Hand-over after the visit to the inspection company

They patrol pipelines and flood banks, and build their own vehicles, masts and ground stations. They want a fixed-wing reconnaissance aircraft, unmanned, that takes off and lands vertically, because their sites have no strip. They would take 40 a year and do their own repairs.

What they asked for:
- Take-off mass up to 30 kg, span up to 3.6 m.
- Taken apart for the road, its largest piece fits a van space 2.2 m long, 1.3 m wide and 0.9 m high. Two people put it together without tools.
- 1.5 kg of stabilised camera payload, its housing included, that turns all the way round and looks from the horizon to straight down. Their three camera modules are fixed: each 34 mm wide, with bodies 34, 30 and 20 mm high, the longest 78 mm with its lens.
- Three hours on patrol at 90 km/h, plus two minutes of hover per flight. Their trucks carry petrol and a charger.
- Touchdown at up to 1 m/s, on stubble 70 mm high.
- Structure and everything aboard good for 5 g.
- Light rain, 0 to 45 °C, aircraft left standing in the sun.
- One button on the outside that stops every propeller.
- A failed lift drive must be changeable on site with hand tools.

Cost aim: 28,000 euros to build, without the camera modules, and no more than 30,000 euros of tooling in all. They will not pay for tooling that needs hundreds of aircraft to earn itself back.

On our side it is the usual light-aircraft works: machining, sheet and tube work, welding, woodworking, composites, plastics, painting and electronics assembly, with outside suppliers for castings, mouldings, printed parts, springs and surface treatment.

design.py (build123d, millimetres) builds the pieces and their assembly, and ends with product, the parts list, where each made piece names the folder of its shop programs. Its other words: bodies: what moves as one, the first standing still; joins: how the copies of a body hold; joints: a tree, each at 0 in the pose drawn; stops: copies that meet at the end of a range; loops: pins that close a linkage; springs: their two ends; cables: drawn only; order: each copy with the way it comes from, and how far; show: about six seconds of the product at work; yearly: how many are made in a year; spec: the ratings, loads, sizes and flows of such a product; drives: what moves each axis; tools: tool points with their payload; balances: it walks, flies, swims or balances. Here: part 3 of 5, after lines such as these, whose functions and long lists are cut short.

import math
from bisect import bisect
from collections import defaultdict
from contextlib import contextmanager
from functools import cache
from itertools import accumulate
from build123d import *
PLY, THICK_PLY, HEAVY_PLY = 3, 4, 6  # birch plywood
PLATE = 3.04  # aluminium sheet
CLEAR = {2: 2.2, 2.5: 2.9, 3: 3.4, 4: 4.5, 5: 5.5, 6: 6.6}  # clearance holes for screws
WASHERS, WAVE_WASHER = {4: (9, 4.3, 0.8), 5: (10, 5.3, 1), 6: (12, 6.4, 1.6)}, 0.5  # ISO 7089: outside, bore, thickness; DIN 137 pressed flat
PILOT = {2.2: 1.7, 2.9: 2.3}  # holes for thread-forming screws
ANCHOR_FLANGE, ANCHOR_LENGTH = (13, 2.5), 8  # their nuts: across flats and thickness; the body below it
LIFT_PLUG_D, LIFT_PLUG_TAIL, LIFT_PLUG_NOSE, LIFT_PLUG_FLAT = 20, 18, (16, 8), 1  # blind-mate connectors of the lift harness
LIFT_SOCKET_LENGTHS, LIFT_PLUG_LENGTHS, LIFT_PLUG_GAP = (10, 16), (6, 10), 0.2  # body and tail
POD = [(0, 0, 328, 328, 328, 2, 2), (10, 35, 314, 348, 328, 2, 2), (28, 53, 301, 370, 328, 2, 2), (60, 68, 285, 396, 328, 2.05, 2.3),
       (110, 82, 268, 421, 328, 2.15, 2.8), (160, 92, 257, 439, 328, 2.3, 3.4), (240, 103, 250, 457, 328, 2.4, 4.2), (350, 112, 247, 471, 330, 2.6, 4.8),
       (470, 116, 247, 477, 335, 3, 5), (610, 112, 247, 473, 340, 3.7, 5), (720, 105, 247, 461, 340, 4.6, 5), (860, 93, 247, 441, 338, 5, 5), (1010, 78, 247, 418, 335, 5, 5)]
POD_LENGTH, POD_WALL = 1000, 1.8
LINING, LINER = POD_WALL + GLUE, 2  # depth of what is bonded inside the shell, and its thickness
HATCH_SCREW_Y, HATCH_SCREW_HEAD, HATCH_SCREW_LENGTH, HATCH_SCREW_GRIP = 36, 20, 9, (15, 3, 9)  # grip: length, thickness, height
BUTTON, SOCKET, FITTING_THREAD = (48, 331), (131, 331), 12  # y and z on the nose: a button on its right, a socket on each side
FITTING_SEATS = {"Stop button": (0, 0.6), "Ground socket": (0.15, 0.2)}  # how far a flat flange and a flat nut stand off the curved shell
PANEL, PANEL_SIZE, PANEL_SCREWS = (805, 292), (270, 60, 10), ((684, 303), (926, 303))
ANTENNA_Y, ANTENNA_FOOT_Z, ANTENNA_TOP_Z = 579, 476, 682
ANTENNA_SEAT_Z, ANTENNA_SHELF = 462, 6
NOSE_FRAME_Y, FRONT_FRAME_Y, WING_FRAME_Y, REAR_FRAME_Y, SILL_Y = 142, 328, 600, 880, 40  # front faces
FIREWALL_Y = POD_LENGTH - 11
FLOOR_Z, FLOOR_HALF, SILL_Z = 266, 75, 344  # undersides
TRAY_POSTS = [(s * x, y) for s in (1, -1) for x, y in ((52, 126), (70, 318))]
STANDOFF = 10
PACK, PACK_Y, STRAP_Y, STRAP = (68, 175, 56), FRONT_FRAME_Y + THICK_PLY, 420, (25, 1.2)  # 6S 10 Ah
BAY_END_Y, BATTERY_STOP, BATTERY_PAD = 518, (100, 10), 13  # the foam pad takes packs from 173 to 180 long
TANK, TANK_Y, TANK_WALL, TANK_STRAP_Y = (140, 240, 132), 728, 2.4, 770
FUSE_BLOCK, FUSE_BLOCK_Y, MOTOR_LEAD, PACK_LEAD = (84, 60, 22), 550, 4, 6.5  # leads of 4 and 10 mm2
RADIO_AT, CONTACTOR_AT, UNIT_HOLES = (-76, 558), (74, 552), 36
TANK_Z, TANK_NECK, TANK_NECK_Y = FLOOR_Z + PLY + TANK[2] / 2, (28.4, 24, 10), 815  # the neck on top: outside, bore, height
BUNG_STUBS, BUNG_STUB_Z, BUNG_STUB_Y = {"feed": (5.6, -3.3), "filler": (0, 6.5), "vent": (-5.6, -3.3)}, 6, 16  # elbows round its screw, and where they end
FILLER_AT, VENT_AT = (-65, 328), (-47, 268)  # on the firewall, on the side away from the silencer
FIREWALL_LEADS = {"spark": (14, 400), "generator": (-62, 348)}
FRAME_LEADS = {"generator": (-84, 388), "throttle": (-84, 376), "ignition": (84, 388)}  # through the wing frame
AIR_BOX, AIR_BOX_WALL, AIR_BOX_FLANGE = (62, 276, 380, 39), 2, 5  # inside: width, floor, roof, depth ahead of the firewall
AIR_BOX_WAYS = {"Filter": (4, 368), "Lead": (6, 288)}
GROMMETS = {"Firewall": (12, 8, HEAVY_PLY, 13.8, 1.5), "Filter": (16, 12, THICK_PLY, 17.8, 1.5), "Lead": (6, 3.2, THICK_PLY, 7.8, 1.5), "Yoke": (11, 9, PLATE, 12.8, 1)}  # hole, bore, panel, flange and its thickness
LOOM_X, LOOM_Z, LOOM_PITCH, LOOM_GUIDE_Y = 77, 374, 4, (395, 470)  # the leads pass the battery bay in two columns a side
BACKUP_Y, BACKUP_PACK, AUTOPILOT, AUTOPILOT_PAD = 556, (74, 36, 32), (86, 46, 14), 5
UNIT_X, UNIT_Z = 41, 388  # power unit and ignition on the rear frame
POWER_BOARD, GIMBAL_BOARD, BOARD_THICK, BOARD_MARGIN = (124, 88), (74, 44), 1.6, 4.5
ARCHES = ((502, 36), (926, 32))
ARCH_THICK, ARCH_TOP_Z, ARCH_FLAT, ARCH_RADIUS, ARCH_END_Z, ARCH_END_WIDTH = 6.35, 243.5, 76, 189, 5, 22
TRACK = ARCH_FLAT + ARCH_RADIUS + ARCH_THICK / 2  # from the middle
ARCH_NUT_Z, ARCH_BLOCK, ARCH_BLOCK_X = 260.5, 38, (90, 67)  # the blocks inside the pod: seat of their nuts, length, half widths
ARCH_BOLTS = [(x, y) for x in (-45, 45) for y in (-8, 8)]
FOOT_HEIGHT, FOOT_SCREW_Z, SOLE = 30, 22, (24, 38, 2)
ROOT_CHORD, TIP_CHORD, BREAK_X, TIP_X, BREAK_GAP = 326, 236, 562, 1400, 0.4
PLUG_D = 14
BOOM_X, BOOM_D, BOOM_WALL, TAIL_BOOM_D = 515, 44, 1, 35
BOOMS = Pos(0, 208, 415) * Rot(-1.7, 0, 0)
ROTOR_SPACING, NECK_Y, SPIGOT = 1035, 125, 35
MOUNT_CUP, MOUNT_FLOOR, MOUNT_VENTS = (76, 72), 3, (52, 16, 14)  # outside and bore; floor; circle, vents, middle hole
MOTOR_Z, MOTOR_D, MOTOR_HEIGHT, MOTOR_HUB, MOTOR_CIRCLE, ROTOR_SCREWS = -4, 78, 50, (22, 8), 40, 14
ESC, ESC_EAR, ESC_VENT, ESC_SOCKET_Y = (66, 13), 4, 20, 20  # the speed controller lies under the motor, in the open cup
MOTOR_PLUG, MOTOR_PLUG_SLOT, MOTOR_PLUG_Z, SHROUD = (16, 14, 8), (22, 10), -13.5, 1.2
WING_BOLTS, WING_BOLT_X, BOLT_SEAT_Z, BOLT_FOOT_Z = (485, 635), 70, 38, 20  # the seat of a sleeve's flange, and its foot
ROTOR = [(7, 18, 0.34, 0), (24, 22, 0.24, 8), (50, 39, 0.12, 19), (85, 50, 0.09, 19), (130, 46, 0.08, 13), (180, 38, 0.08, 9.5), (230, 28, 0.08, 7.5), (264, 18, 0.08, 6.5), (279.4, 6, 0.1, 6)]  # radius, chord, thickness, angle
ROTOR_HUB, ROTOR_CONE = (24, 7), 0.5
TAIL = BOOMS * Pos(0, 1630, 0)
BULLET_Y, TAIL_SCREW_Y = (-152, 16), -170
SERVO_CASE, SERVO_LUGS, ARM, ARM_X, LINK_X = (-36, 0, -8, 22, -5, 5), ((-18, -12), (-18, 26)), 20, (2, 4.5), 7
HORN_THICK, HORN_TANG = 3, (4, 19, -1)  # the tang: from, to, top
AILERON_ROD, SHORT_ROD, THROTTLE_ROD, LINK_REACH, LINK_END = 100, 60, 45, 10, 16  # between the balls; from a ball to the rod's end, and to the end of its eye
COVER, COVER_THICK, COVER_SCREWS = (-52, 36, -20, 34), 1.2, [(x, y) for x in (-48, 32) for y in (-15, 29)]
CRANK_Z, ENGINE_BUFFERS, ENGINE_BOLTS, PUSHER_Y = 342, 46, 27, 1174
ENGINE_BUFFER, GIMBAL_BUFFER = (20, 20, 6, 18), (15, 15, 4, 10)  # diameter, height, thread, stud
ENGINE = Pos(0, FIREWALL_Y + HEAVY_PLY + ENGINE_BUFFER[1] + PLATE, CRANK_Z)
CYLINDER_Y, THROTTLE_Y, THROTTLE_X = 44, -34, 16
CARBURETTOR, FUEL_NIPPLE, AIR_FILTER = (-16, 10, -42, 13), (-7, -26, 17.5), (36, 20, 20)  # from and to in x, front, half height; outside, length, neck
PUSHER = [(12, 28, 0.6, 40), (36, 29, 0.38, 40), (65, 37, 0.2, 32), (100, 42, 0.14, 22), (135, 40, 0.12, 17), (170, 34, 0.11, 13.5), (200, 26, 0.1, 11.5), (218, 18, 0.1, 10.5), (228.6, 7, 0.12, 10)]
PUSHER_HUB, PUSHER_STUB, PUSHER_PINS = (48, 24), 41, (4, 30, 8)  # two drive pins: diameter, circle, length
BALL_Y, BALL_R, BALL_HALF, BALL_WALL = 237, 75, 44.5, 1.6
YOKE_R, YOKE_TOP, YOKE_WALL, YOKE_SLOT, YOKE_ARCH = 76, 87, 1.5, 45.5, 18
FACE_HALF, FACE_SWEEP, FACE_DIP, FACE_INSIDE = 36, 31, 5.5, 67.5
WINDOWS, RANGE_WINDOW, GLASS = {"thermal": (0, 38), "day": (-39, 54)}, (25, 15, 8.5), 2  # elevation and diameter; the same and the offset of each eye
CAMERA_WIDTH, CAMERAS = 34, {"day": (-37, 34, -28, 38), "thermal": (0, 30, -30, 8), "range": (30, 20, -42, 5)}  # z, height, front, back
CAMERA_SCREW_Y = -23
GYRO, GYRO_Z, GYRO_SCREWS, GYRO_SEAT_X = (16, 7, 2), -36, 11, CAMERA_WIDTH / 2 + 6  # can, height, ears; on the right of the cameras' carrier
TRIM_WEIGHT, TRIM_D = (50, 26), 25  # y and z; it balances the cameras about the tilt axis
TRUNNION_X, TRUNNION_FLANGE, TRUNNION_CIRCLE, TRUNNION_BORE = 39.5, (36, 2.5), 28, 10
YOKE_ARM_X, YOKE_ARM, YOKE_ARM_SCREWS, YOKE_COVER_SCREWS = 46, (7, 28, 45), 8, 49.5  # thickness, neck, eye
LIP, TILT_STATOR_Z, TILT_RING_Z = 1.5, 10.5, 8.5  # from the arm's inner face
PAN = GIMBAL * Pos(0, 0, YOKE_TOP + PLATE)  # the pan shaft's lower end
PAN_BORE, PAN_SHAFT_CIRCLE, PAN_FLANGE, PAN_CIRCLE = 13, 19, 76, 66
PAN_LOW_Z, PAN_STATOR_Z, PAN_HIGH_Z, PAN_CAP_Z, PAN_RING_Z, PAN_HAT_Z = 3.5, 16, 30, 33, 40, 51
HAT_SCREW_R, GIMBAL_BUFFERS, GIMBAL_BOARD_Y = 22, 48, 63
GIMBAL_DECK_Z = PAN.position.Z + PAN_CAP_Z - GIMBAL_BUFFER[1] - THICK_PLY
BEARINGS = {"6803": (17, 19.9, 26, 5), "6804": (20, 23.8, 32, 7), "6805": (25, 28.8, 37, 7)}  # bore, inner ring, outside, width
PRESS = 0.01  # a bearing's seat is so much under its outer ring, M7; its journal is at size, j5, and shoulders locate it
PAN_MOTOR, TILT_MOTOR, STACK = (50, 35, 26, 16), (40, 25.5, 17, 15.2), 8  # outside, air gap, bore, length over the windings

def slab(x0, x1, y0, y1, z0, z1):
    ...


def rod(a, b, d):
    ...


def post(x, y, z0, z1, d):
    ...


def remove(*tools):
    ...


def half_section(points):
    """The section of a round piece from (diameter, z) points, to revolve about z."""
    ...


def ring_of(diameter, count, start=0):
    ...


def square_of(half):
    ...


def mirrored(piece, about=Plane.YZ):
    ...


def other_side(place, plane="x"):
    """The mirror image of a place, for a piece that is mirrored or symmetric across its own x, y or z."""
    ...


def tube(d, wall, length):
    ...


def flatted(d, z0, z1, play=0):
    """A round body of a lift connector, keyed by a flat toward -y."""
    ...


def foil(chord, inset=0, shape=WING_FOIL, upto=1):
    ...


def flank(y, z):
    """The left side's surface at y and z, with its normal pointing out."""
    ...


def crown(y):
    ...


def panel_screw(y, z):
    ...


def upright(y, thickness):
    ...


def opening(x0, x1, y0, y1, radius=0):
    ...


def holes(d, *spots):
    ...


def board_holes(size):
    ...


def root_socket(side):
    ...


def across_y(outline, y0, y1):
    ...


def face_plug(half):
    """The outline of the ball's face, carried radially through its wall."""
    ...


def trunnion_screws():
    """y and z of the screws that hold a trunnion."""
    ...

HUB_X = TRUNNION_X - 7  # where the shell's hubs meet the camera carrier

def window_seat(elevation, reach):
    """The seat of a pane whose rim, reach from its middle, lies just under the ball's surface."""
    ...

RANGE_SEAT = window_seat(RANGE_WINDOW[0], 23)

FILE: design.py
def make_ball_face():
    inner = CAMERA_WIDTH / 2 + 0.05
    with BuildPart() as face:
        add(Solid.make_sphere(BALL_R, Plane.YZ).cut(Solid.make_sphere(FACE_INSIDE, Plane.YZ)))
        add(face_plug(FACE_HALF), mode=Mode.INTERSECT)
        for side in (1, -1):  # the cameras' carrier
            with BuildSketch(Plane.YZ.offset(side * (inner + 1.5))):
                Circle(FACE_INSIDE - 1)
                opening(20, 80, -80, 80)
                opening(-80, 80, 44, 80)
                opening(-80, 80, -80, -54)
                with Locations((TRIM_WEIGHT[0] - 20, TRIM_WEIGHT[1])):
                    SlotCenterToCenter(40, 14)
                holes(CLEAR[3], TRIM_WEIGHT)
            extrude(amount=1.5, both=True)
            add(rod((side * (inner + 1), 0, 0), (side * (HUB_X - 0.05), 0, 0), 36))
        add([slab(-inner, inner, -34, 14, z - 1.2, z + 1.2) for z in (-17.5, 17.5)])
        for y in (-GYRO_SCREWS, GYRO_SCREWS):  # the gyro's bosses, and the way of its lead into the hub
            add(rod((-inner - 1, y, GYRO_Z), (-GYRO_SEAT_X, y, GYRO_Z), 6))
            remove(rod((-inner, y, GYRO_Z), (-GYRO_SEAT_X, y, GYRO_Z), PILOT[2.2]))
        remove(post(-GYRO_SEAT_X - GYRO[1] / 2, 0, GYRO_Z, 0, 5))
        remove(*(rod((side * inner, 0, 0), (side * BALL_HALF, 0, 0), TRUNNION_BORE + 2) for side in (1, -1)))
        remove(*(rod((side * 22, y, z), (side * BALL_HALF, y, z), PILOT[2.9]) for side in (1, -1) for y, z in trunnion_screws()))
        remove(*(rod((-30, CAMERA_SCREW_Y, z), (30, CAMERA_SCREW_Y, z), CLEAR[3]) for z, *_ in CAMERAS.values()))
        for elevation, d in WINDOWS.values():
            remove(window_seat(elevation, d / 2) * post(0, 0, 0, 20, d + 0.2), window_seat(elevation, d / 2) * post(0, 0, -9, 0, d - 5))
        _, d, offset_x = RANGE_WINDOW
        with BuildSketch(Plane(RANGE_SEAT).offset(GLASS)):
            RectangleRounded(2 * offset_x + d + 7, d + 6, 6)
        extrude(amount=10, mode=Mode.SUBTRACT)
        for x in (-offset_x, offset_x):
            remove(RANGE_SEAT * post(x, 0, 0, 10, d + 0.2), RANGE_SEAT * post(x, 0, -6, 0, d - 4))
    return face.part


def make_trim_weight():
    with BuildPart() as weight:
        Cylinder(TRIM_D / 2, CAMERA_WIDTH)
        remove(*(post(0, 0, side * CAMERA_WIDTH / 2, side * (CAMERA_WIDTH / 2 - 7), 3) for side in (1, -1)))
    return weight.part


TILT_BEARING = BEARINGS["6803"]
TILT_SEAT = YOKE_ARM_X + LIP - TRUNNION_X  # the bearing's shoulder on a trunnion
MOTOR_TRUNNION_END, CABLE_TRUNNION_END = YOKE_ARM_X - TRUNNION_X + TILT_STATOR_Z + STACK + 2, YOKE_ARM_X - TRUNNION_X + TILT_RING_Z + 4.5


def trunnion_section(end):
    (flange, thick), (d, _, _, width), bore = TRUNNION_FLANGE, TILT_BEARING, TRUNNION_BORE
    groove = TILT_SEAT + width  # for a DIN 471 circlip 17 x 1
    return [(bore + 1, 0), (flange - 0.6, 0), (flange, 0.3), (flange, thick), (19.6, thick), (19.6, TILT_SEAT), (d, TILT_SEAT), (d, groove), (16.2, groove), (16.2, groove + 1.1), (d - 0.04, groove + 1.1),
            (d - 0.04, end - 0.4), (d - 0.8, end), (bore + 1, end), (bore, end - 0.5), (bore, 0.5)]


def trunnion(end):
    with BuildPart() as shaft:
        revolve(half_section(trunnion_section(end)), Axis.Z)
        remove(*(post(x, y, 0, TRUNNION_FLANGE[1], 3.2) for x, y in trunnion_screws()))
    return shaft.part


def make_motor_trunnion():
    return trunnion(MOTOR_TRUNNION_END)


def make_cable_trunnion():
    return trunnion(CABLE_TRUNNION_END)


def yoke_arm_outline():
    _, neck, eye = YOKE_ARM
    with BuildSketch() as outline:
        Circle(eye / 2)
        Rectangle(neck, YOKE_TOP, align=(Align.CENTER, Align.MIN))
        fillet(outline.vertices().group_by(Axis.Y)[-2], 10)
    return outline.sketch.face()


YOKE_ARM_WINDOW = (40, 62, 14)  # from, to, width


def make_encoder_arm():
    thick, (y0, y1, width) = YOKE_ARM[0], YOKE_ARM_WINDOW
    with BuildPart() as arm:
        extrude(yoke_arm_outline(), amount=thick, dir=(0, 0, 1))
        with BuildSketch():
            with Locations((0, (y0 + y1) / 2)):
                SlotCenterToCenter(y1 - y0, width, rotation=90)
        extrude(amount=thick, mode=Mode.SUBTRACT)
        remove(post(0, 0, 0, thick, TILT_BEARING[2] - 3), post(0, 0, LIP, thick, TILT_BEARING[2] - PRESS))
        remove(*(rod((x, YOKE_TOP - 9, thick / 2), (x, YOKE_TOP, thick / 2), 3) for x in (-YOKE_ARM_SCREWS, YOKE_ARM_SCREWS)))
    return arm.part


def make_motor_arm():
    top = TILT_STATOR_Z + STACK
    with BuildPart() as arm:
        add(make_encoder_arm())
        add(post(0, 0, YOKE_ARM[0], top, YOKE_ARM[2]))
        remove(post(0, 0, LIP + TILT_BEARING[3], top, TILT_MOTOR[0] - 1.6), post(0, 0, TILT_STATOR_Z, top, TILT_MOTOR[0] + 0.05))
    return arm.part


def yoke_arm_screws():
    return [(side * (YOKE_ARM_X + YOKE_ARM[0] / 2), y) for side in (1, -1) for y in (-YOKE_ARM_SCREWS, YOKE_ARM_SCREWS)]


def make_yoke_plate():
    with BuildPart() as plate:
        with BuildSketch():
            Circle(YOKE_R - 0.5)
            holes(GROMMETS["Yoke"][0], (0, 0))
            holes(46, (0, 44), (0, -44))
            holes(CLEAR[2.5], *ring_of(PAN_SHAFT_CIRCLE, 4, 45))
            holes(CLEAR[3], *yoke_arm_screws(), *square_of(YOKE_COVER_SCREWS))
        extrude(amount=PLATE)
    return plate.part


def pan_shaft_section():
    low, high, bore = BEARINGS["6805"], BEARINGS["6804"], PAN_BORE
    collar, rotor, end = PAN_LOW_Z + low[3], PAN_STATOR_Z - 2, PAN_RING_Z + 5
    return [(bore + 1, 0), (low[0] - 1, 0), (low[0], 0.5), (low[0], collar), (28.5, collar), (28.5, rotor), (PAN_MOTOR[2] - 0.04, rotor), (PAN_MOTOR[2] - 0.04, rotor + 12), (23, rotor + 13.5), (23, PAN_HIGH_Z),
            (high[0], PAN_HIGH_Z), (high[0], PAN_RING_Z - 0.5), (high[0] - 1, PAN_RING_Z), (16.96, PAN_RING_Z), (16.96, end - 0.4), (16.2, end), (bore + 0.8, end), (bore, end - 0.4), (bore, 0.5)]


def make_pan_shaft():
    with BuildPart() as shaft:
        revolve(half_section(pan_shaft_section()), Axis.Z)
        remove(*(post(x, y, 0, 7, 2.5) for x, y in ring_of(PAN_SHAFT_CIRCLE, 4, 45)))
    return shaft.part


def pan_housing_section():
    seat, stator, foot, top = BEARINGS["6805"][2] - PRESS, PAN_MOTOR[0] + 0.05, PAN_LOW_Z - LIP, PAN_HIGH_Z
    return [(seat - 3.5, foot), (44, foot), (55, foot + 5.5), (55, top - 5), (PAN_FLANGE, top - 5), (PAN_FLANGE, top - 0.4), (PAN_FLANGE - 0.8, top), (stator + 0.8, top), (stator, top - 0.4), (stator, PAN_STATOR_Z),
            (48.2, PAN_STATOR_Z), (48.2, PAN_LOW_Z + 7), (seat + 0.8, PAN_LOW_Z + 7), (seat, PAN_LOW_Z + 6.6), (seat, PAN_LOW_Z), (seat - 3.5, PAN_LOW_Z)]


def make_pan_housing():
    with BuildPart() as housing:
        revolve(half_section(pan_housing_section()), Axis.Z)
        remove(*(post(x, y, PAN_HIGH_Z - 5, PAN_HIGH_Z, 3) for x, y in ring_of(PAN_CIRCLE, 8)))
    return housing.part


def pan_cap_section():
    (_, _, outside, width), pilot, foot = BEARINGS["6804"], PAN_MOTOR[0], PAN_HIGH_Z - LIP
    seat, roof = outside - PRESS, PAN_HIGH_Z + width
    return [(seat + 0.8, foot), (pilot - 0.8, foot), (pilot, foot + 0.4), (pilot, PAN_HIGH_Z), (PAN_FLANGE, PAN_HIGH_Z), (PAN_FLANGE, PAN_CAP_Z - 0.4), (PAN_FLANGE - 0.8, PAN_CAP_Z), (37, PAN_CAP_Z), (37, roof + LIP - 0.4),
            (36.2, roof + LIP), (seat - 3, roof + LIP), (seat - 3, roof), (seat, roof), (seat, foot + 0.4)]


PAN_LEAD = (0, 21.5, 4)  # the stator's lead passes the cap: x, y, diameter


def make_pan_cap():
    with BuildPart() as cap:
        revolve(half_section(pan_cap_section()), Axis.Z)
        remove(*(post(x, y, 0, PAN_CAP_Z, CLEAR[3]) for x, y in ring_of(PAN_CIRCLE, 8)))
        remove(*(post(x, 0, 0, PAN_CAP_Z, 3) for x in (-HAT_SCREW_R, HAT_SCREW_R)), post(*PAN_LEAD[:2], 0, PAN_CAP_Z, PAN_LEAD[2]))
    return cap.part


def make_sensor_cap():  # carries the slip ring and the pan encoder's reader
    with BuildPart() as cap:
        revolve(half_section([(37.3, PAN_CAP_Z), (52, PAN_CAP_Z), (52, PAN_HAT_Z), (PAN_BORE + 0.15, PAN_HAT_Z), (PAN_BORE + 0.15, PAN_HAT_Z - 3), (37.3, PAN_HAT_Z - 3)]), Axis.Z)
        for x in (-HAT_SCREW_R, HAT_SCREW_R):
            remove(post(x, 0, 0, PAN_HAT_Z, CLEAR[3]), slab(math.copysign(18.5, x), 2 * x, -3.2, 3.2, PAN_HAT_Z - 2, PAN_HAT_Z + 1))
        remove(slab(-6.1, 6.1, -30, -15, PAN_RING_Z - 1.1, PAN_RING_Z + 5.1), slab(-3, 3, 17, 30, PAN_CAP_Z, PAN_RING_Z + 5))
    return cap.part


def make_gimbal_plate():
    half = GIMBAL_BUFFERS + 8
    with BuildPart() as plate:
        with BuildSketch():
            RectangleRounded(2 * half, 2 * half, 8)
            with Locations((0, GIMBAL_BOARD_Y)):
                RectangleRounded(GIMBAL_BOARD[0] + 2, GIMBAL_BOARD[1] + 2, 5)
            holes(54, (0, 0))
            opening(-24, 24, GIMBAL_BOARD_Y - 16, GIMBAL_BOARD_Y + 13, 8)
            holes(CLEAR[3], *ring_of(PAN_CIRCLE, 4), *((x, GIMBAL_BOARD_Y + y) for x, y in board_holes(GIMBAL_BOARD)))
            holes(6.5, *ring_of(PAN_CIRCLE, 4, 45))
            holes(CLEAR[4], *square_of(GIMBAL_BUFFERS))
        extrude(amount=PLATE)
    return plate.part


# ---------------------------------------------------------------- bought parts

def blades(rows, count, hub, cone=0):
    """A propeller that turns clockwise seen from +z, and pulls that way."""
    blade = Solid.make_loft([Pos(r, 0, hub[1] / 2 + r * math.radians(cone)) * Rot(-angle, 0, 0) * Pos(0, 0.58 * chord, 0) * foil(chord, 0, (thick, 0.03 * (thick < 0.3), 0.25)) for r, chord, thick, angle in rows])
    return [post(0, 0, 0, hub[1], hub[0]), *(Rot(0, 0, 360 * k / count) * blade for k in range(count))]


@cache
def make_clockwise_rotor():
    with BuildPart() as rotor:
        add(blades(ROTOR, 2, ROTOR_HUB, ROTOR_CONE))
        remove(post(0, 0, -1, 9, 5.05), *(post(0, y, -1, 9, 4.2) for y in (-ROTOR_SCREWS / 2, ROTOR_SCREWS / 2)))
    return rotor.part


def make_anticlockwise_rotor():
    return mirrored(make_clockwise_rotor())


def make_pusher():  # z points forward: it turns anticlockwise seen from aft, the way that tightens its nut
    d, circle, length = PUSHER_PINS
    with BuildPart() as pusher:
        add(blades(PUSHER, 3, PUSHER_HUB))
        remove(post(0, 0, -5, 40, 10.1), *(post(x, y, PUSHER_HUB[1] - length - 1, 40, d + 0.1) for x, y in ring_of(circle, 2)))
    return pusher.part


def make_motor_base():
    with BuildPart() as base:
        revolve(half_section([(10.2, 0), (66, 0), (66, 6), (22, 6), (22, 40), (10.2, 40)]), Axis.Z)
        remove(*(post(x, y, 0, 6, 4) for x, y in ring_of(MOTOR_CIRCLE, 4, 45)), *(post(x, y, 0, 6, 10) for x, y in ring_of(MOUNT_VENTS[0], 4)))
    return base.part


def make_motor_windings():
    with BuildPart() as windings:
        revolve(half_section([(22, 12), (66, 9), (71, 12), (71, 40), (66, 43), (22, 40)]), Axis.Z)
        with PolarLocations(30, 24):
            Box(14, 1.5, 100, mode=Mode.SUBTRACT)
    return windings.part


def make_motor_bell():
    top, (hub, rise) = MOTOR_HEIGHT, MOTOR_HUB
    with BuildPart() as bell:
        revolve(half_section([(0, 1), (10, 1), (10, top - 4), (72, top - 4), (72, 8), (MOTOR_D, 8), (MOTOR_D, top - 1), (MOTOR_D - 2, top), (hub, top), (hub, top + rise), (5, top + rise), (5, top + rise + 4), (0, top + rise + 4)]), Axis.Z)
        remove(*(post(x, y, top - 5, top, 15) for x, y in ring_of(50, 6)))
        remove(*(post(0, y, top, top + rise, 4) for y in (-ROTOR_SCREWS / 2, ROTOR_SCREWS / 2)))
    return bell.part


def box_unit(size, tapped=False, fins=0):
    """A boxed unit that stands on z = 0; tapped: two M3 holes underneath, along y."""
    with BuildPart() as unit:
        with BuildSketch():
            RectangleRounded(*size[:2], 2.5)
        extrude(amount=size[2])
        if fins:
            with Locations((0, 0, size[2])):
                with GridLocations((size[0] - 6) / fins, 1, fins, 1):
                    Box(2, size[1] - 12, 5, mode=Mode.SUBTRACT)
        if tapped:
            remove(*(post(0, y, 0, 6, 3) for y in (-UNIT_HOLES / 2, UNIT_HOLES / 2)))
    return unit.part


def make_speed_controller():  # it hangs from z = 0, fins down; the motor's air passes its scallops
    d, high = ESC
    with BuildPart() as controller:
        with BuildSketch():
            Circle(d / 2)
            holes(ESC_VENT, *(at for at in ring_of(MOUNT_VENTS[0], 4) if at[1] < 1))
            opening(-MOTOR_PLUG[0] / 2 - 1, MOTOR_PLUG[0] / 2 + 1, ESC_SOCKET_Y, d)
            holes(CLEAR[4], *ring_of(MOTOR_CIRCLE, 4, 45))
        extrude(amount=-high)
        remove(*(post(x, y, -high, -ESC_EAR, 8) for x, y in ring_of(MOTOR_CIRCLE, 4, 45)))
        with Locations((0, 0, -high)):
            with GridLocations(4, 1, 5, 1):
                Box(2, 2 * ESC_SOCKET_Y - 12, 6, mode=Mode.SUBTRACT)
        remove(across_y(Plane.XZ * Pos(0, MOTOR_PLUG_Z - MOTOR_Z + MOUNT_FLOOR) * motor_plug_outline(), ESC_SOCKET_Y - 4, ESC_SOCKET_Y))
    return controller.part

def motor_plug_outline(grip=0):
    with BuildSketch() as outline:
        RectangleRounded(MOTOR_PLUG[0] + grip, MOTOR_PLUG[2] + grip, 3)
    return outline.sketch.face()


def make_motor_plug():
    with BuildPart() as plug:
        add(across_y(Plane.XZ * motor_plug_outline(0.04), -4, MOTOR_PLUG[1]))  # it is tight in its socket
    return plug.part


def make_lift_socket():  # its mouth lies at z = 0
    (body, tail), (nose, depth) = LIFT_SOCKET_LENGTHS, LIFT_PLUG_NOSE
    with BuildPart() as socket:
        add([post(0, 0, -body, 0, LIFT_PLUG_D), flatted(LIFT_PLUG_TAIL, -body - tail, -body)])
        remove(flatted(nose, -depth - 0.5, 0, 0.2))
    return socket.part


def make_lift_plug():  # about the mouth of its socket
    (body, tail), (nose, depth), face = LIFT_PLUG_LENGTHS, LIFT_PLUG_NOSE, LIFT_PLUG_GAP
    with BuildPart() as plug:
        add(flatted(nose, -depth, face))
        revolve(half_section([(0, -depth), (nose - 3, -depth), (nose + 1, 2 - depth), (nose + 1, face), (0, face)]), Axis.Z, mode=Mode.INTERSECT)  # lead-in
        add([post(0, 0, face, face + body, LIFT_PLUG_D), flatted(LIFT_PLUG_TAIL, face + body, face + body + tail)])
    return plug.part


def make_fuse_block():
    width, length, high = FUSE_BLOCK
    with BuildPart() as block:
        add(box_unit(FUSE_BLOCK, True))
        with BuildSketch(Plane.XY.offset(high)):  # the lid over the fuses
            with Locations((-8, -7)):
                RectangleRounded(width - 22, length - 20, 3)
        extrude(amount=3)
    return block.part


def make_gyro():
    can, high, ear = GYRO
    with BuildPart() as gyro:
        with BuildSketch():
            SlotCenterToCenter(2 * GYRO_SCREWS, 6)
            holes(2.4, (-GYRO_SCREWS, 0), (GYRO_SCREWS, 0))
        extrude(amount=ear)
        with BuildSketch():
            RectangleRounded(can, can, 1.5)
        extrude(amount=high)
    return gyro.part


def make_air_filter():
    d, length, neck = AIR_FILTER
    with BuildPart() as air_filter:
        revolve(half_section([(neck, 0), (neck + 4, 0), (d, 5), (d, length - 3), (d - 6, length), (0, length), (0, length - 6), (neck, length - 6)]), Axis.Z)
    return air_filter.part


def make_radio():
    return box_unit((52, 68, 20), True, 8)


def make_contactor():
    return box_unit((44, 54, 24), True, 6)


def make_power_unit():
    return box_unit((46, 66, 22), True, 7)


def make_ignition():
    return box_unit((40, 60, 22), True)


def make_autopilot():
    with BuildPart() as autopilot:
        add(box_unit(AUTOPILOT))
        with BuildSketch(Plane.XY.offset(AUTOPILOT[2])):
            RectangleRounded(38, 38, 4)
        extrude(amount=15)
    return autopilot.part


def make_gnss():
    with BuildPart() as puck:
        revolve(half_section([(0, 0), (50, 0), (50, 10), (42, 15), (0, 15)]), Axis.Z)
    return puck.part


def make_lift_pack():
    with BuildPart() as pack:
        add(box_unit(PACK))
        add(slab(-11, 11, PACK[1] / 2 - 24, PACK[1] / 2 - 4, PACK[2], PACK[2] + 10))  # keyed anti-spark plug
        add(slab(-10, 10, -76, -16, PACK[2], PACK[2] + 14).cut(slab(-11, 11, -74.5, -17.5, PACK[2], PACK[2] + 12.5)))  # webbing loop to lift it by
    return pack.part


def make_backup_pack():
    return box_unit(BACKUP_PACK)


def strap(outline):
    """A webbing loop round an outline across the pod."""
    with BuildPart() as loop:
        with BuildSketch(Plane.XZ):
            Polygon(*outline, align=None)
            offset(amount=STRAP[1])
            Polygon(*outline, align=None, mode=Mode.SUBTRACT)
        extrude(amount=STRAP[0] / 2, both=True)
    return loop.part


def make_battery_strap():
    half, top = PACK[0], PLY + PACK[2]
    return strap([(-half, 0), (half, 0), (half, top), (-half, top)])


def make_backup_strap():
    half, top = BACKUP_PACK[1] / 2, PLY + BACKUP_PACK[2]
    return strap([(-half, 0), (half, 0), (half, top), (-half, top)])


def make_tank_strap():
    half, foot, top = TANK[0] / 2, TANK[0] / 2 - 2, PLY + TANK[2]
    side = [(foot, 0), (foot + 0.6, PLY + 9), (half, PLY + TANK[2] / 2), (half - 1.3, top - 7), (half - 8, top)]
    return strap([*side, *((-x, z) for x, z in reversed(side))])


def make_bung():
    _, bore, high = TANK_NECK
    with BuildPart() as bung:
        revolve(half_section([(0, -high), (bore, -high), (bore, 0), (bore + 6, 0), (bore + 6, 2), (6, 2), (6, 4), (0, 4)]), Axis.Z)
        for x, y in BUNG_STUBS.values():
            add([post(x, y, 1, BUNG_STUB_Z + 2, 4), rod((x, y, BUNG_STUB_Z), (x, BUNG_STUB_Y, BUNG_STUB_Z), 3)])
    return bung.part


def make_fuel_fitting():
    d = FITTING_THREAD
    with BuildPart() as fitting:
        revolve(half_section([(0, -16), (4, -16), (4, -10), (d, -10), (d, 0), (16, 0), (16, 2), (11, 2), (11, 7), (7, 7), (7, 3), (0, 3)]), Axis.Z)
    return fitting.part


def make_grommet(where):
    hole, bore, panel, flange, thick = GROMMETS[where]
    with BuildPart() as grommet:
        revolve(half_section([(bore, thick), (flange - thick, thick), (flange, 0), (hole, 0), (hole, -panel), (flange, -panel), (flange - thick, -panel - thick), (bore, -panel - thick)]), Axis.Z)
    return grommet.part


def make_fuel_filter():
    with BuildPart() as fuel_filter:
        revolve(half_section([(0, -6), (4, -6), (4, -2), (12, -2), (12, 16), (4, 16), (4, 22), (0, 22)]), Axis.Z)
    return fuel_filter.part


def make_crankcase():  # y runs aft from the mounting face
    with BuildPart() as case:
        with BuildSketch(Plane.XZ):
            RectangleRounded(2 * ENGINE_BOLTS + 12, 2 * ENGINE_BOLTS + 12, 6)
            holes(5, *square_of(ENGINE_BOLTS))
        extrude(amount=-8)
        revolve(Rot(-90, 0, 0) * half_section([(0, 8), (56, 8), (62, 14), (62, 72), (40, 84), (34, 116), (12.2, 116), (12.2, 90), (0, 90)]), Axis.Y)
        add(post(0, CYLINDER_Y, 0, 36, 48))
        (x0, x1, front, half), (x, y, z), neck = CARBURETTOR, FUEL_NIPPLE, AIR_FILTER[2]
        add([slab(x0, x1, front, 0, -half, half), rod((0, front - 6, 0), (0, front, 0), neck), rod((0, THROTTLE_Y, 0), (THROTTLE_X, THROTTLE_Y, 0), 10)])  # reed block and carburettor
        add([post(x, y + 6, half, z + 2.5, 5), rod((x, y, z), (x, y + 6, z), 3.4)])
        remove(rod((0, front - 6, 0), (0, front + 2, 0), neck - 4), rod((THROTTLE_X - 6, THROTTLE_Y, 0), (THROTTLE_X, THROTTLE_Y, 0), 5.1))
    return case.part


def make_cylinder():
    fins = [(d, z) for k in range(9) for d, z in ((46, 42 + 6 * k), (68, 42 + 6 * k), (68, 44 + 6 * k), (46, 44 + 6 * k))]
    with BuildPart() as cylinder:
        revolve(half_section([(0, 36), (46, 36), *fins, (46, 97), (0, 97)]), Axis.Z)
        add(slab(0, 38, -13, 13, 38, 56))  # exhaust flange
    return cylinder.part


def make_spark_plug():
    with BuildPart() as plug:
        revolve(half_section([(0, 0), (15, 0), (15, 5), (17, 5), (17, 20), (13, 24), (0, 24)]), Axis.Z)
    return plug.part


def make_silencer():
    with BuildPart() as silencer:
        with BuildSketch(Plane.XZ.offset(-24)) as outline:
            Polygon((38, -92), (104, -92), (104, 70), (38, 70), align=None)
            fillet(outline.vertices().group_by(Axis.X)[-1], 52)
            fillet(outline.vertices().group_by(Axis.X)[0], 10)
        extrude(amount=-72)
        ends = silencer.faces().sort_by(Axis.Y)
        fillet(ends[0].edges() + ends[-1].edges(), 6)
        with BuildSketch(Plane.XZ.offset(-58)):  # seam of the two pressings
            add(offset(outline.sketch_local, amount=1.5, mode=Mode.PRIVATE))
            opening(0, 40, -100, 100)
        extrude(amount=-3)
        add(rod((80, 76, 40), (104, 76, 96), 15))
        remove(rod((92, 76, 68), (107, 76, 103), 13))
    return silencer.part


PUSHER_SEAT = PUSHER_Y - ENGINE.position.Y


def make_crankshaft():  # with the generator's bell and the propeller's drive flange
    seat = PUSHER_SEAT
    with BuildPart() as shaft:
        revolve(half_section([(0, 90.2), (12, 90.2), (12, 138), (72, 138), (72, 118), (78, 118), (78, 139), (74, 143), (24, 143), (24, seat - 6), (42, seat - 6), (42, seat), (10, seat), (10, seat + PUSHER_STUB), (0, seat + PUSHER_STUB)]), Axis.Z)
        d, circle, length = PUSHER_PINS
        add([post(x, y, seat, seat + length, d) for x, y in ring_of(circle, 2, 90)])
    return shaft.part


def make_generator():
    with BuildPart() as stator:
        revolve(half_section([(14, 116), (34, 116), (34, 120), (70, 120), (70, 135), (14, 135)]), Axis.Z)
    return stator.part


def make_prop_washer():
    return tube(40, 14.9, 3)


def servo_arm(root):
    with BuildPart() as arm:
        add(rod((-root, 0, 0), (ARM_X[0], 0, 0), 5))
        with BuildSketch(Plane.YZ.offset(ARM_X[0])):
            with Locations((0, -ARM / 2)):
                SlotCenterToCenter(ARM, 7, rotation=90)
            holes(2.1, (0, -ARM))
        extrude(amount=ARM_X[1] - ARM_X[0])
    return arm.part


def make_servo_output():
    return servo_arm(3)


def make_throttle_lever():
    return servo_arm(5.9)


def make_servo_case():
    with BuildPart() as case:
        add(slab(*SERVO_CASE))
        fillet(case.edges().filter_by(Axis.Z), 1.5)
        with BuildSketch(Plane.XY.offset(-1)):
            with Locations(tuple(sum(v) / 2 for v in zip(*SERVO_LUGS))):
                SlotCenterToCenter(SERVO_LUGS[1][1] - SERVO_LUGS[0][1], 7, rotation=90)
            holes(2.4, *SERVO_LUGS)
        extrude(amount=2)
        remove(rod((-3.1, 0, 0), (0, 0, 0), 5.1))
    return case.part


def make_link_eye():  # the ball lies at the origin, the rod leaves along z
    with BuildPart() as eye:
        add(rod((-1.6, 0, 0), (1.6, 0, 0), 8))
        revolve(half_section([(0, 2.5), (3, 2.5), (5.4, 7), (5.4, LINK_END), (3, LINK_END), (3, 8), (0, 8)]), Axis.Z)
        Sphere(2.65, rotation=(0, 90, 0), mode=Mode.SUBTRACT)
    return eye.part


def make_link_ball():
    half = LINK_X - ARM_X[1]
    with BuildPart() as ball:
        Sphere(2.6, rotation=(0, 90, 0))
        add(rod((-half, 0, 0), (half, 0, 0), 3.4))
        remove(rod((-3, 0, 0), (3, 0, 0), 2.1))
    return ball.part


def buffer(size, top):
    """A stud below; above, a stud as long as top, or a tapped hole as deep as -top."""
    d, high, m, stud = size
    with BuildPart() as mount:
        revolve(half_section([(0, -stud), (m, -stud), (m, 0), (d, 0), (d, high), (m, high), (m, high + top), (0, high + top)]), Axis.Z)
    return mount.part


def make_engine_buffer():
    return buffer(ENGINE_BUFFER, -ENGINE_BUFFER[2])


def make_gimbal_buffer():
    return buffer(GIMBAL_BUFFER, GIMBAL_BUFFER[3])


def make_antenna():
    mast = ANTENNA_FOOT_Z - ANTENNA_SEAT_Z
    with BuildPart() as antenna:
        revolve(half_section([(0, -12), (8, -12), (8, 0), (10.5, 0), (10.5, mast), (0, mast)]), Axis.Z)
        with BuildSketch(Plane.XY.offset(mast)):
            Ellipse(10, 14.5)
        extrude(amount=ANTENNA_TOP_Z - ANTENNA_FOOT_Z - 7)
        with BuildSketch(Plane.XY.offset(ANTENNA_TOP_Z - ANTENNA_SEAT_Z - 7)):
            Ellipse(10.6, 15.1)
        extrude(amount=7)
    return antenna.part


def make_button():
    d = FITTING_THREAD
    with BuildPart() as button:
        revolve(half_section([(0, -16), (d, -16), (d, 0), (18, 0), (18, 2), (16, 4), (11, 4), (11, 5.5), (8, 7), (3, 7.5), (0, 7.5)]), Axis.Z)
    return button.part


def make_socket():
    d = FITTING_THREAD
    with BuildPart() as socket:
        revolve(half_section([(0, -14), (d, -14), (d, 0), (16, 0), (16, 2), (13, 3), (13, 6), (9, 6), (9, 1), (6, 1), (6, 4), (0, 4)]), Axis.Z)
    return socket.part


def make_lamp():
    with BuildPart() as lamp:
        with BuildSketch():
            RectangleRounded(15, 30, 3)
        extrude(amount=2)
        fillet(lamp.faces().sort_by(Axis.Z)[-1].edges(), 1.2)
        add(post(0, 0, -5, 0, 6.5))
    return lamp.part


def make_joint_socket():
    with BuildPart() as socket:
        revolve(half_section([(0, -18), (PLUG_D, -18), (PLUG_D, 0), (10, 0), (10, -7), (0, -7)]), Axis.Z)
    return socket.part


def make_joint_plug():
    with BuildPart() as plug:
        revolve(half_section([(0, -6.5), (8.8, -6.5), (9.8, -6), (9.8, BREAK_GAP), (PLUG_D, BREAK_GAP), (PLUG_D, 16), (0, 16)]), Axis.Z)
    return plug.part


def camera(kind, *lenses):
    """A camera module that looks along -y; lenses: x, diameter and reach."""
    z, height, front, back = CAMERAS[kind]
    half = CAMERA_WIDTH / 2
    with BuildPart() as module:
        add(slab(-half, half, front, back, z - height / 2, z + height / 2))
        for x, d, reach in lenses:
            add(rod((x, front - reach, z), (x, front, z), d))
            remove(rod((x, front - reach, z), (x, front - reach + 2, z), d - 4))
        remove(*(rod((side * (half - 5), CAMERA_SCREW_Y, z), (side * half, CAMERA_SCREW_Y, z), 3) for side in (1, -1)))
    return module.part


def make_day_camera():
    return camera("day", (0, 30, 12))


def make_thermal_camera():
    return camera("thermal", (0, 28, 33))


def make_rangefinder():
    return camera("range", *((side * RANGE_WINDOW[2], 14, 10) for side in (1, -1)))


def make_pane(d):
    return tube(d, 0, GLASS)


def make_stator(motor):
    outside, gap, _, length = motor
    end = (length - STACK) / 2
    with BuildPart() as stator:
        revolve(half_section([(gap, 0), (gap + 2.6, 0), (gap + 2.6, -end), (outside - 3.2, -end), (outside - 3.2, 0), (outside, 0), (outside, STACK), (outside - 3.2, STACK), (outside - 3.2, STACK + end), (gap + 2.6, STACK + end), (gap + 2.6, STACK), (gap, STACK)]), Axis.Z)
    return stator.part


def make_magnet_rotor(motor):
    return tube(motor[1] - 1, (motor[1] - 1 - motor[2]) / 2, STACK + 4)


def make_inner_ring(size):
    bore, ring, _, width = BEARINGS[size]
    return tube(ring, (ring - bore) / 2, width)


def make_outer_ring(size):
    _, ring, outside, width = BEARINGS[size]
    return tube(outside, (outside - ring - 0.5) / 2, width)


def make_circlip():
    with BuildPart() as clip:
        with BuildSketch():
            Circle(10.2)
            holes(16.2, (0, 0))
            opening(-1.5, 1.5, 0, 12)
        extrude(amount=1)
    return clip.part


def make_encoder_ring():
    return tube(30, 6.5, 4)


def make_encoder_reader():  # it faces the ring's rim from -y
    with BuildPart() as reader:
        add(slab(-6, 6, -25, -15.5, -1, 5))
    return reader.part


def make_slip_ring_case():
    with BuildPart() as case:
        revolve(half_section([(5.1, -5), (PAN_BORE, -5), (PAN_BORE, 0), (22, 0), (22, 2), (PAN_BORE, 2), (PAN_BORE, 13), (0, 13), (0, 8), (5.1, 8)]), Axis.Z)
    return case.part


def make_slip_ring_rotor():
    with BuildPart() as rotor:
        revolve(half_section([(0, -16), (PAN_BORE - 0.1, -16), (PAN_BORE - 0.1, -6), (5, -6), (5, 7.9), (0, 7.9)]), Axis.Z)
    return rotor.part


HEADS = {"ISO4762": {2: (3.8, 2, 1.5), 2.5: (4.5, 2.5, 2), 3: (5.5, 3, 2.5), 4: (7, 4, 3), 5: (8.5, 5, 4)}, "ISO7380": {3: (5.7, 1.65, 2), 4: (7.6, 2.2, 2.5), 5: (9.5, 2.75, 3)}, "TAPPING": {2.2: (4.2, 1.8, 0), 2.9: (5.5, 2.4, 0)}}  # across, high, key


@cache
def make_screw(standard, d, length):
    head, high, key = HEADS[standard][d]
    top = [(head, 0.9 * high), (0.9 * head, high)] if standard == "ISO4762" else [(head, 0.15 * high), (0.9 * head, 0.45 * high), (0.68 * head, 0.85 * high), (0.45 * head, high)]
    tip = [(0.2 * d, -length), (d, 0.8 * d - length)] if standard == "TAPPING" else [(0.76 * d, -length), (d, 0.12 * d - length)]
    with BuildPart() as screw:
        revolve(half_section([(0, -length), *tip, (d, 0), (head, 0), *top, (0, high)]), Axis.Z)
        with BuildSketch(Plane.XY.offset(high)):
            if key:
                RegularPolygon(key / 2, 6, major_radius=False)
            else:
                Rectangle(0.5 * head, 0.6)
                Rectangle(0.6, 0.5 * head)
        extrude(amount=-0.55 * high, mode=Mode.SUBTRACT)
    return screw.part


@cache
def make_nut(d, flats, height, collar=0):
    with BuildPart() as nut:
        with BuildSketch():
            RegularPolygon(flats / 2, 6, major_radius=False)
        extrude(amount=height)
        if collar:
            add(Solid.make_cone(0.47 * flats, 0.4 * flats, collar, Plane.XY.offset(height)))
        remove(post(0, 0, 0, height + collar, d))
    return nut.part


def make_bolt(d, length, flats, height):
    with BuildPart() as bolt:
        with BuildSketch():
            RegularPolygon(flats / 2, 6, major_radius=False)
        extrude(amount=height)
        revolve(half_section([(0, -length), (0.8 * d, -length), (d, 0.1 * d - length), (d, 0), (0, 0)]), Axis.Z)
    return bolt.part


def make_washer(d, thick=0):
    outside, bore, plain = WASHERS[d]
    return tube(outside, (outside - bore) / 2, thick or plain)


@cache
def make_standoff():
    with BuildPart() as standoff:
        Cylinder(0.59 * 5.5, STANDOFF, align=(Align.CENTER, Align.CENTER, Align.MIN))
        chamfer(standoff.edges().filter_by(GeomType.CIRCLE), 0.44)
        with BuildSketch():
            RegularPolygon(5.5 / 2, 6, major_radius=False, rotation=30)
            holes(3, (0, 0))
        extrude(amount=STANDOFF, mode=Mode.INTERSECT)
    return standoff.part


@cache
def make_insert(d, length):
    with BuildPart() as insert:
        revolve(half_section([(d, -length), (d + 1, -length), (d + 1, 0), (d, 0)]), Axis.Z)
    return insert.part


def make_push_rod(centres):
    with BuildPart() as push_rod:
        add(post(0, 0, 2 * LINK_REACH - centres, 0, 3))
    return push_rod.part


def make_dowel_pin(d, length):
    with BuildPart() as pin:
        revolve(half_section([(0, 0), (0.8 * d, 0), (d, 0.1 * d), (d, length - 0.1 * d), (0.8 * d, length), (0, length)]), Axis.Z)
    return pin.part


# ---------------------------------------------------------------- where each copy goes, and in which order

LEFT, RIGHT, AFT, AHEAD, ABOVE, BELOW = (Vector(*way) for way in ((1, 0, 0), (-1, 0, 0), (0, 1, 0), (0, -1, 0), (0, 0, 1), (0, 0, -1)))
HERE, SPANWISE, UNDER = Location(), Plane.YZ.location, Rot(180, 0, 0)
SIDES = {1: "left", -1: "right"}
SCREWS = {"Cap screw": "ISO4762", "Button screw": "ISO7380", "Tapping screw": "TAPPING"}
AT, BODIES, JOINS, STEPS = defaultdict(list), defaultdict(list), [], [[]]
JOINTS, LOOPS, DRIVES, STOPS, SPRINGS, CABLES = [], [], [], [], [], []
# Screws that go into metal, and nuts without a nylon collar, are set in thread locker; the hatch's screw has a wave washer instead.


def xyz(vector):
    return [round(value, 4) + 0 for value in Vector(vector)]


def spot(place, x=0, y=0, z=0):
    return (place * Pos(x, y, z)).position


def aim(place, x=0, y=0, z=1):
    return spot(place, x, y, z) - place.position


def sided(side, place, plane="x", thick=0):
    return place if side > 0 else other_side(place, plane) * Pos(0, 0, -thick)


def handed(side, piece):
    return f"{SIDES[side].capitalize()} {piece}"


def put(piece, *places, body="airframe", **joins):
    """Places copies of a piece and returns their names; a join is given as glue=[copies]."""
    names = [f"{piece}-{len(AT[piece]) + k + 1}" for k in range(len(places))]
    AT[piece] += places
    BODIES[body] += names
    JOINS.extend([name, other, kind] for kind, others in joins.items() for other in others for name in names)
    return names


def step(copies, way=None, travel=60, **more):
    """A step of the assembly: the copies come from one way, or along a list of moves."""
    motion = {} if way is None else {"path": [xyz(move) for move in way]} if isinstance(way, list) else {"from": xyz(way), "travel": travel}
    STEPS[-1].append({"put": list(copies), **motion, **more})
    return copies


def fit(piece, places, way=None, travel=60, body="airframe", **joins):
    return step(put(piece, *(places if isinstance(places, list) else [places]), body=body, **joins), way, travel)


def fasten(piece, places, travel=30, body="airframe", **joins):
    """Screws, nuts and inserts come along their own axes."""
    ways = defaultdict(list)
    for place in places:
        ways[tuple(xyz(aim(place)))].append(place)
    return [name for way, alike in ways.items() for name in fit(piece, alike, Vector(way), travel, body, **joins)]


def over_washers(piece, d, places, travel=30):
    fasten(f"Washer M{d}", places, travel)
    return fasten(piece, [place * Pos(0, 0, WASHERS[d][2]) for place in places], travel)


def pattern(place, spots, z=0, turn=HERE):
    return [place * Pos(x, y, z) * turn for x, y in spots]


@contextmanager
def group(name, way=None, travel=60, **more):
    """What is built aside, and then goes in as one."""
    STEPS.append([])
    yield
    steps = STEPS.pop()
    STEPS[-1].append({"group": name, "steps": steps})
    step([f"@{name}"], way, travel, **more)


def hinge(name, place, axis=(0, 0, 1), swing=None, on="airframe"):
    JOINTS.append({"name": name, "type": "hinge", "on": on, "moves": name, "at": xyz(place.position), "axis": xyz(aim(place, *axis)), **({"range": swing} if swing else {})})


def drive(joint, by, rated, peak, speed):
    DRIVES.append({"joint": joint, "by": by, "rated": rated, "peak": peak, "speed": speed})


def fit_servo(name, case, output, side, face):
    """A servo, screwed down by its lugs from above (face 1) or below (face -1)."""
    unit = put("Servo case", sided(side, case, "z")) + put("Servo output", sided(side, output, "y"), body=name)
    step(unit, aim(sided(side, case), z=face), 40)
    fasten("Tapping screw 2.2x6.5", [sided(side, at) for at in pattern(case, SERVO_LUGS, face, HERE if face > 0 else UNDER)], 20)
    return unit


def link_ends(name, servo, centres):
    return (f"{name} servo", servo * Pos(LINK_X, 0, -ARM) * Rot(-90, 0, 0)), (name, servo * Pos(LINK_X, centres, -ARM) * Rot(90, 0, 0))


def fit_link(name, servo, side, centres, unit, swing, way=(0, 0, -1)):
    """The push rod from a servo's arm to a horn of the same length."""
    link, ends = f"{name} rod", [(body, sided(side, end)) for body, end in link_ends(name, servo, centres)]
    (arm, first), (_, last) = ends
    with group(link, aim(sided(side, servo), *way), 40):
        fit(f"Push rod {centres - 2 * LINK_REACH}", first * Pos(0, 0, centres - LINK_REACH), body=link)
        for body, end in ends:
            fit("Thin nut M3", end * Pos(0, 0, LINK_END), aim(end, z=-1), 20, link)
            step(put("Link eye", end, body=link) + put("Link ball", end, body=body), aim(end, z=-1), 20)
    hinge(arm, sided(side, servo), (1, 0, 0), [-swing, swing])
    hinge(link, first, (1, 0, 0), [-swing, swing], on=arm)
    hinge(name, sided(side, servo * Pos(0, centres, 0)), (1, 0, 0), [-swing, swing])
    LOOPS.append({"between": [link, name], "at": xyz(last.position), "axis": xyz(aim(last, 1, 0, 0))})
    drive(arm, unit, 0.6, 1.1, 400)


def bolt_ball(side, body, end, thick=ARM_X[1] - ARM_X[0]):
    """Screw and nut through a link's ball and a lever."""
    bolt, half = sided(side, end * SPANWISE), LINK_X - ARM_X[1]
    fit("Cap screw M2x12" if thick == HORN_THICK else "Cap screw M2x10", bolt * Pos(0, 0, half), [aim(bolt, z=12)], body=body)
    fit("Lock nut M2", bolt * Pos(0, 0, -half - thick) * UNDER, [aim(bolt, z=-3.5)], body=body)


def fit_control(name, case, servo, side, centres, swing):
    """Servo and link of a control surface."""
    fit_link(name, servo, side, centres, fit_servo(f"{name} servo", case, servo, side, -1), swing)
    at_servo, at_horn = link_ends(name, servo, centres)
    bolt_ball(side, *at_servo)
    bolt_ball(side, *at_horn, HORN_THICK)


def fit_cover(side, bay, seat):
    cover = sided(side, bay * Pos(0, 0, -seat))
    fit(handed(side, "servo cover"), cover, aim(cover, z=-1), 40)
    fasten("Tapping screw 2.2x6.5", [sided(side, at) for at in pattern(bay, COVER_SCREWS, -seat - COVER_THICK, UNDER)], 20)


def fit_board(piece, place, size, body="airframe"):
    """A circuit board on four standoffs; place is the underside of what carries it."""
    posts, thick = board_holes(size), PLY if piece == "Power board" else PLATE
    fit("Standoff", pattern(place, posts, thick), ABOVE, 20)
    fasten("Button screw M3x8", pattern(place, posts, 0, UNDER), 15)
    fit(piece, place * Pos(0, 0, thick + STANDOFF), ABOVE, 30)
    fasten("Button screw M3x6", pattern(place, posts, thick + STANDOFF + BOARD_THICK), 15)


def fit_unit(piece, place, board):
    """A boxed unit, screwed to a board from behind."""
    fit(piece, place, aim(place), 30)
    fasten("Button screw M3x8", pattern(place, ((0, -UNIT_HOLES / 2), (0, UNIT_HOLES / 2)), -board, UNDER), 15)


SILL_TOP, FLOOR_TOP = SILL_Z + PLY, FLOOR_Z + PLY
TRAY = Pos(0, 0, SILL_TOP + STANDOFF)
TRAY_TOP = TRAY.position.Z + PLY
GIMBAL_PLATE = PAN * Pos(0, 0, PAN_CAP_Z)
BUNG = Pos(0, TANK_NECK_Y, TANK_Z + TANK[2] / 2 + TANK_NECK[2])
FILTER, THROTTLE_WAY = (upright(FIREWALL_Y, HEAVY_PLY) * Pos(*at, HEAVY_PLY + AIR_BOX[3]) for at in AIR_BOX_WAYS.values())
FILLER, VENT, *FIREWALL_HOLES = (Pos(x, FIREWALL_Y + HEAVY_PLY, z) * Rot(-90, 0, 0) for x, z in (FILLER_AT, VENT_AT, *FIREWALL_LEADS.values()))
CRANK = ENGINE * Rot(-90, 0, 0)
TAIL_JOINT = TAIL * Pos(BOOM_X, BULLET_Y[0] - SPIGOT - BREAK_GAP, 0) * Rot(-90, 0, 0)
THROTTLE = ENGINE * Pos(THROTTLE_X, THROTTLE_Y, 0) * Rot(90, 0, 0)
THROTTLE_SERVO = THROTTLE * Pos(0, -THROTTLE_ROD, 0)
UNITS = {piece: Plane(origin=(side * UNIT_X, REAR_FRAME_Y + THICK_PLY, UNIT_Z), x_dir=ABOVE, z_dir=AFT).location for piece, side in (("Ignition", 1), ("Power unit", -1))}


def fit_rails(piece, y, floor, frame):
    return fit(piece, [Pos(side * (FLOOR_HALF - PLY / 2) - PLY / 2, y + THICK_PLY, FLOOR_TOP) * SPANWISE for side in SIDES], ABOVE, glue=floor + frame)


def fit_fuel_fitting(piece, place, panel):
    fasten(piece, [place])
    fasten("Panel nut M12", [place * Pos(0, 0, -panel) * UNDER], 20)


def fit_arch_block(name, y, **joins):
    block = fit(f"{name} arch block", HERE, **joins)
    fasten("Anchor nut", pattern(Pos(0, y, ARCH_NUT_Z), ARCH_BOLTS), glue=block)
    return block


def build_core():
    """Frames, floors and all that is fitted to them before the shell closes."""
    with group("gimbal mount"):
        deck = fit("Gimbal deck", Pos(0, 0, GIMBAL_DECK_Z))
        feet = pattern(Pos(0, BALL_Y, GIMBAL_DECK_Z), square_of(GIMBAL_BUFFERS))
        fit("Gimbal buffer", [at * Pos(0, 0, THICK_PLY) for at in feet], ABOVE, 30)
        over_washers("Lock nut M4", 4, [at * UNDER for at in feet])
        with group("gimbal plate", ABOVE):
            fit("Gimbal plate", GIMBAL_PLATE)
            fit_board("Gimbal board", GIMBAL_PLATE * Pos(0, GIMBAL_BOARD_Y, 0), GIMBAL_BOARD)
        fasten("Lock nut M4", pattern(GIMBAL_PLATE, square_of(GIMBAL_BUFFERS), PLATE))
    nose = fit("Nose frame", upright(NOSE_FRAME_Y, THICK_PLY), AHEAD, glue=deck)
    front = fit("Front frame", upright(FRONT_FRAME_Y, THICK_PLY), AFT, glue=deck)
    with group("battery floor", AFT):
        floor = fit("Battery floor", Pos(0, 0, FLOOR_Z), glue=front)
        floor_rails = fit_rails("Battery rail", FRONT_FRAME_Y, floor, front)
        stop = fit("Battery stop", Pos(0, BAY_END_Y, FLOOR_TOP), ABOVE, glue=floor)
        fit("Battery pad", Pos(0, BAY_END_Y - BATTERY_PAD, FLOOR_TOP), ABOVE, glue=stop)
        backup = fit("Backup pack", Pos(0, BACKUP_Y, FLOOR_TOP), ABOVE)  # it comes out forward, once the lift packs are out
        step(put("Backup strap", Pos(0, BACKUP_Y, FLOOR_Z) * Rot(0, 0, 90), tie=backup + floor), in_place="tied")
    with group("wing frame", AFT):
        wing = fit("Wing frame", upright(WING_FRAME_Y, THICK_PLY), glue=floor + floor_rails)
        fasten("Lead grommet", pattern(upright(WING_FRAME_Y, THICK_PLY), FRAME_LEADS.values(), THICK_PLY))
    with group("front arch block", BELOW, 110):
        block = fit_arch_block("Front", ARCHES[0][0], glue=floor + floor_rails)
    with group("tank floor", AFT):
        cradle = fit("Tank floor", Pos(0, 0, FLOOR_Z), glue=wing)
        cradle_rails = fit_rails("Tank rail", WING_FRAME_Y, cradle, wing)
        fit("Battery stop", upright(TANK_Y + TANK[1] / 2, HEAVY_PLY) * Pos(0, FLOOR_TOP), ABOVE, glue=cradle)  # a second one, on edge, keeps the tank off the leads behind it
        tank = fit("Tank", Pos(0, TANK_Y, TANK_Z), ABOVE, 150)  # it stays in for the pod's life
        fit("Bung", BUNG, ABOVE, 30, press=tank)  # its own screw swells it by a fifth behind the neck
        step(put("Tank strap", Pos(0, TANK_STRAP_Y, FLOOR_Z), tie=tank + cradle), in_place="tied")
    with group("rear frame", AFT):
        rear = fit("Rear frame", upright(REAR_FRAME_Y, THICK_PLY), glue=cradle + cradle_rails)
        for piece, place in UNITS.items():
            fit_unit(piece, place, THICK_PLY)
    with group("sill", [AHEAD * 8, ABOVE * 150]):
        sill = fit("Sill", Pos(0, 0, SILL_Z), glue=nose + front + wing + block)
        fit_unit("Radio", Pos(*RADIO_AT, SILL_TOP), PLY)
        fit_unit("Contactor", Pos(*CONTACTOR_AT, SILL_TOP), PLY)
        fit_unit("Fuse block", Pos(0, FUSE_BLOCK_Y, SILL_TOP), PLY)
        fit("Loom guide", [sided(side, Pos(LOOM_X, y, LOOM_Z), "y") for side in SIDES for y in LOOM_GUIDE_Y], ABOVE, glue=sill)
        fit("Standoff", pattern(Pos(0, 0, SILL_TOP), TRAY_POSTS), ABOVE, 20)
        fasten("Button screw M3x8", pattern(Pos(0, 0, SILL_Z), TRAY_POSTS, 0, UNDER))
        latch_post = fit("Latch post", HERE, ABOVE, glue=sill)
        fasten("Insert M4x6", [crown(HATCH_SCREW_Y).location * Pos(0, 0, -POD_WALL - 0.3)], press=latch_post)
    fasten("Lift socket", [root_socket(side) for side in SIDES], glue=wing)
    fit("Antenna bracket", HERE, AHEAD, 40, glue=wing)
    lips = [fit(f"{end} lip", HERE, ABOVE, glue=sill)[0] for end in ("Front", "Rear")]
    return nose + front + wing + rear + sill + block + lips, rear


def build_shell_half(side, frames):
    """A half of the shell with its fittings."""
    inward = RIGHT * side
    with group(f"{SIDES[side]} shell", LEFT * side, 140):
        shell = fit(handed(side, "shell"), HERE, glue=frames)
        fit(handed(side, "port"), HERE, inward, 40, glue=shell)
        with group(f"{SIDES[side]} rail", inward):
            rail = fit(handed(side, "rail"), HERE, glue=shell)
            fasten("Anchor nut", [BOOMS * Pos(side * WING_BOLT_X, y, BOLT_FOOT_Z - ANCHOR_LENGTH) * UNDER for y in WING_BOLTS], 20, glue=rail)
        for piece, at in (("Stop button", BUTTON), ("Ground socket", SOCKET))[side > 0:]:  # no button on the left
            seat, (flange, nut) = sided(side, flank(*at).location), FITTING_SEATS[piece]
            fasten(piece, [seat * Pos(0, 0, flange)])
            fasten("Panel nut M12", [seat * Pos(0, 0, -POD_WALL - nut) * UNDER], 20)
        for end, at in zip(("Front", "Rear"), PANEL_SCREWS if side < 0 else ()):
            with group(f"{end} panel lug".lower(), inward):
                lug = fit(f"{end} panel lug", HERE, glue=shell)
                fasten("Insert M3x4", [panel_screw(*at) * Pos(0, 0, -LINING - 0.2)], press=lug)
    return shell


def build_firewall(shell, rear_frame):
    with group("firewall", RIGHT, 200):
        firewall = fit("Firewall", upright(FIREWALL_Y, HEAVY_PLY), glue=shell)
        feet = pattern(CRANK, square_of(ENGINE_BUFFERS), -PLATE - ENGINE_BUFFER[1])
        fasten("Engine buffer", feet)
        over_washers("Lock nut M6", 6, [at * Pos(0, 0, -HEAVY_PLY) * UNDER for at in feet])
        fasten("Firewall grommet", FIREWALL_HOLES)
        fit_fuel_fitting("Tank vent", VENT, HEAVY_PLY)
        fit_fuel_fitting("Filler valve", FILLER, HEAVY_PLY)
        with group("air box", AHEAD):
            fit("Air box", upright(FIREWALL_Y, HEAVY_PLY), glue=firewall)
            fasten("Lead grommet", [THROTTLE_WAY * Pos(0, 0, THICK_PLY)])
            fasten("Fuel filter", [FILTER], press=fasten("Filter grommet", [FILTER * Pos(0, 0, THICK_PLY)]))
        with group("rear arch block", AHEAD, 120):
            block = fit_arch_block("Rear", ARCHES[1][0], glue=shell + firewall + rear_frame)
    return firewall + block


def build_pod():
    frames, rear_frame = build_core()
    left = build_shell_half(1, frames)
    inner = fit("Collar", HERE, [ABOVE * 3, RIGHT * 200], glue=left) + build_firewall(left, rear_frame) + fit("Keel strip", HERE, RIGHT, 200, glue=left)
    nose = fit("Pitot block", HERE, RIGHT, 200, glue=left)
    build_shell_half(-1, frames + inner + nose + left)
    fit("Pitot tube", Pos(0, 0.5, POD[0][4]) * Rot(-90, 0, 0), AHEAD, glue=nose)
    for (y, _), name in zip(ARCHES, ("Front", "Rear")):
        with group(f"{name} arch".lower(), BELOW):
            pad = fit(f"{name} arch pad", HERE, ABOVE, glue=fit(f"{name} arch", Pos(0, y, 0)))
            fasten("Arch sleeve", pattern(Pos(0, y, ARCH_TOP_Z), ARCH_BOLTS), glue=pad)
            for side in SIDES:
                leg = sided(side, Pos(TRACK, y, 0), "y")
                foot = fit("Foot", leg, BELOW)
                fit("Sole", leg, BELOW, glue=foot)
                fasten("Button screw M3x8", [leg * Pos(ARCH_THICK / 2 + 2.15, 0, FOOT_SCREW_Z) * SPANWISE])
        over_washers("Cap screw M5x25", 5, pattern(Pos(0, y, ARCH_TOP_Z - ARCH_THICK), ARCH_BOLTS, 0, UNDER), 40)
    fit("Antenna", Pos(0, ANTENNA_Y, ANTENNA_SEAT_Z), ABOVE)
    fasten("Nut M8x1", [Pos(0, ANTENNA_Y, ANTENNA_SEAT_Z - ANTENNA_SHELF) * UNDER], 20)
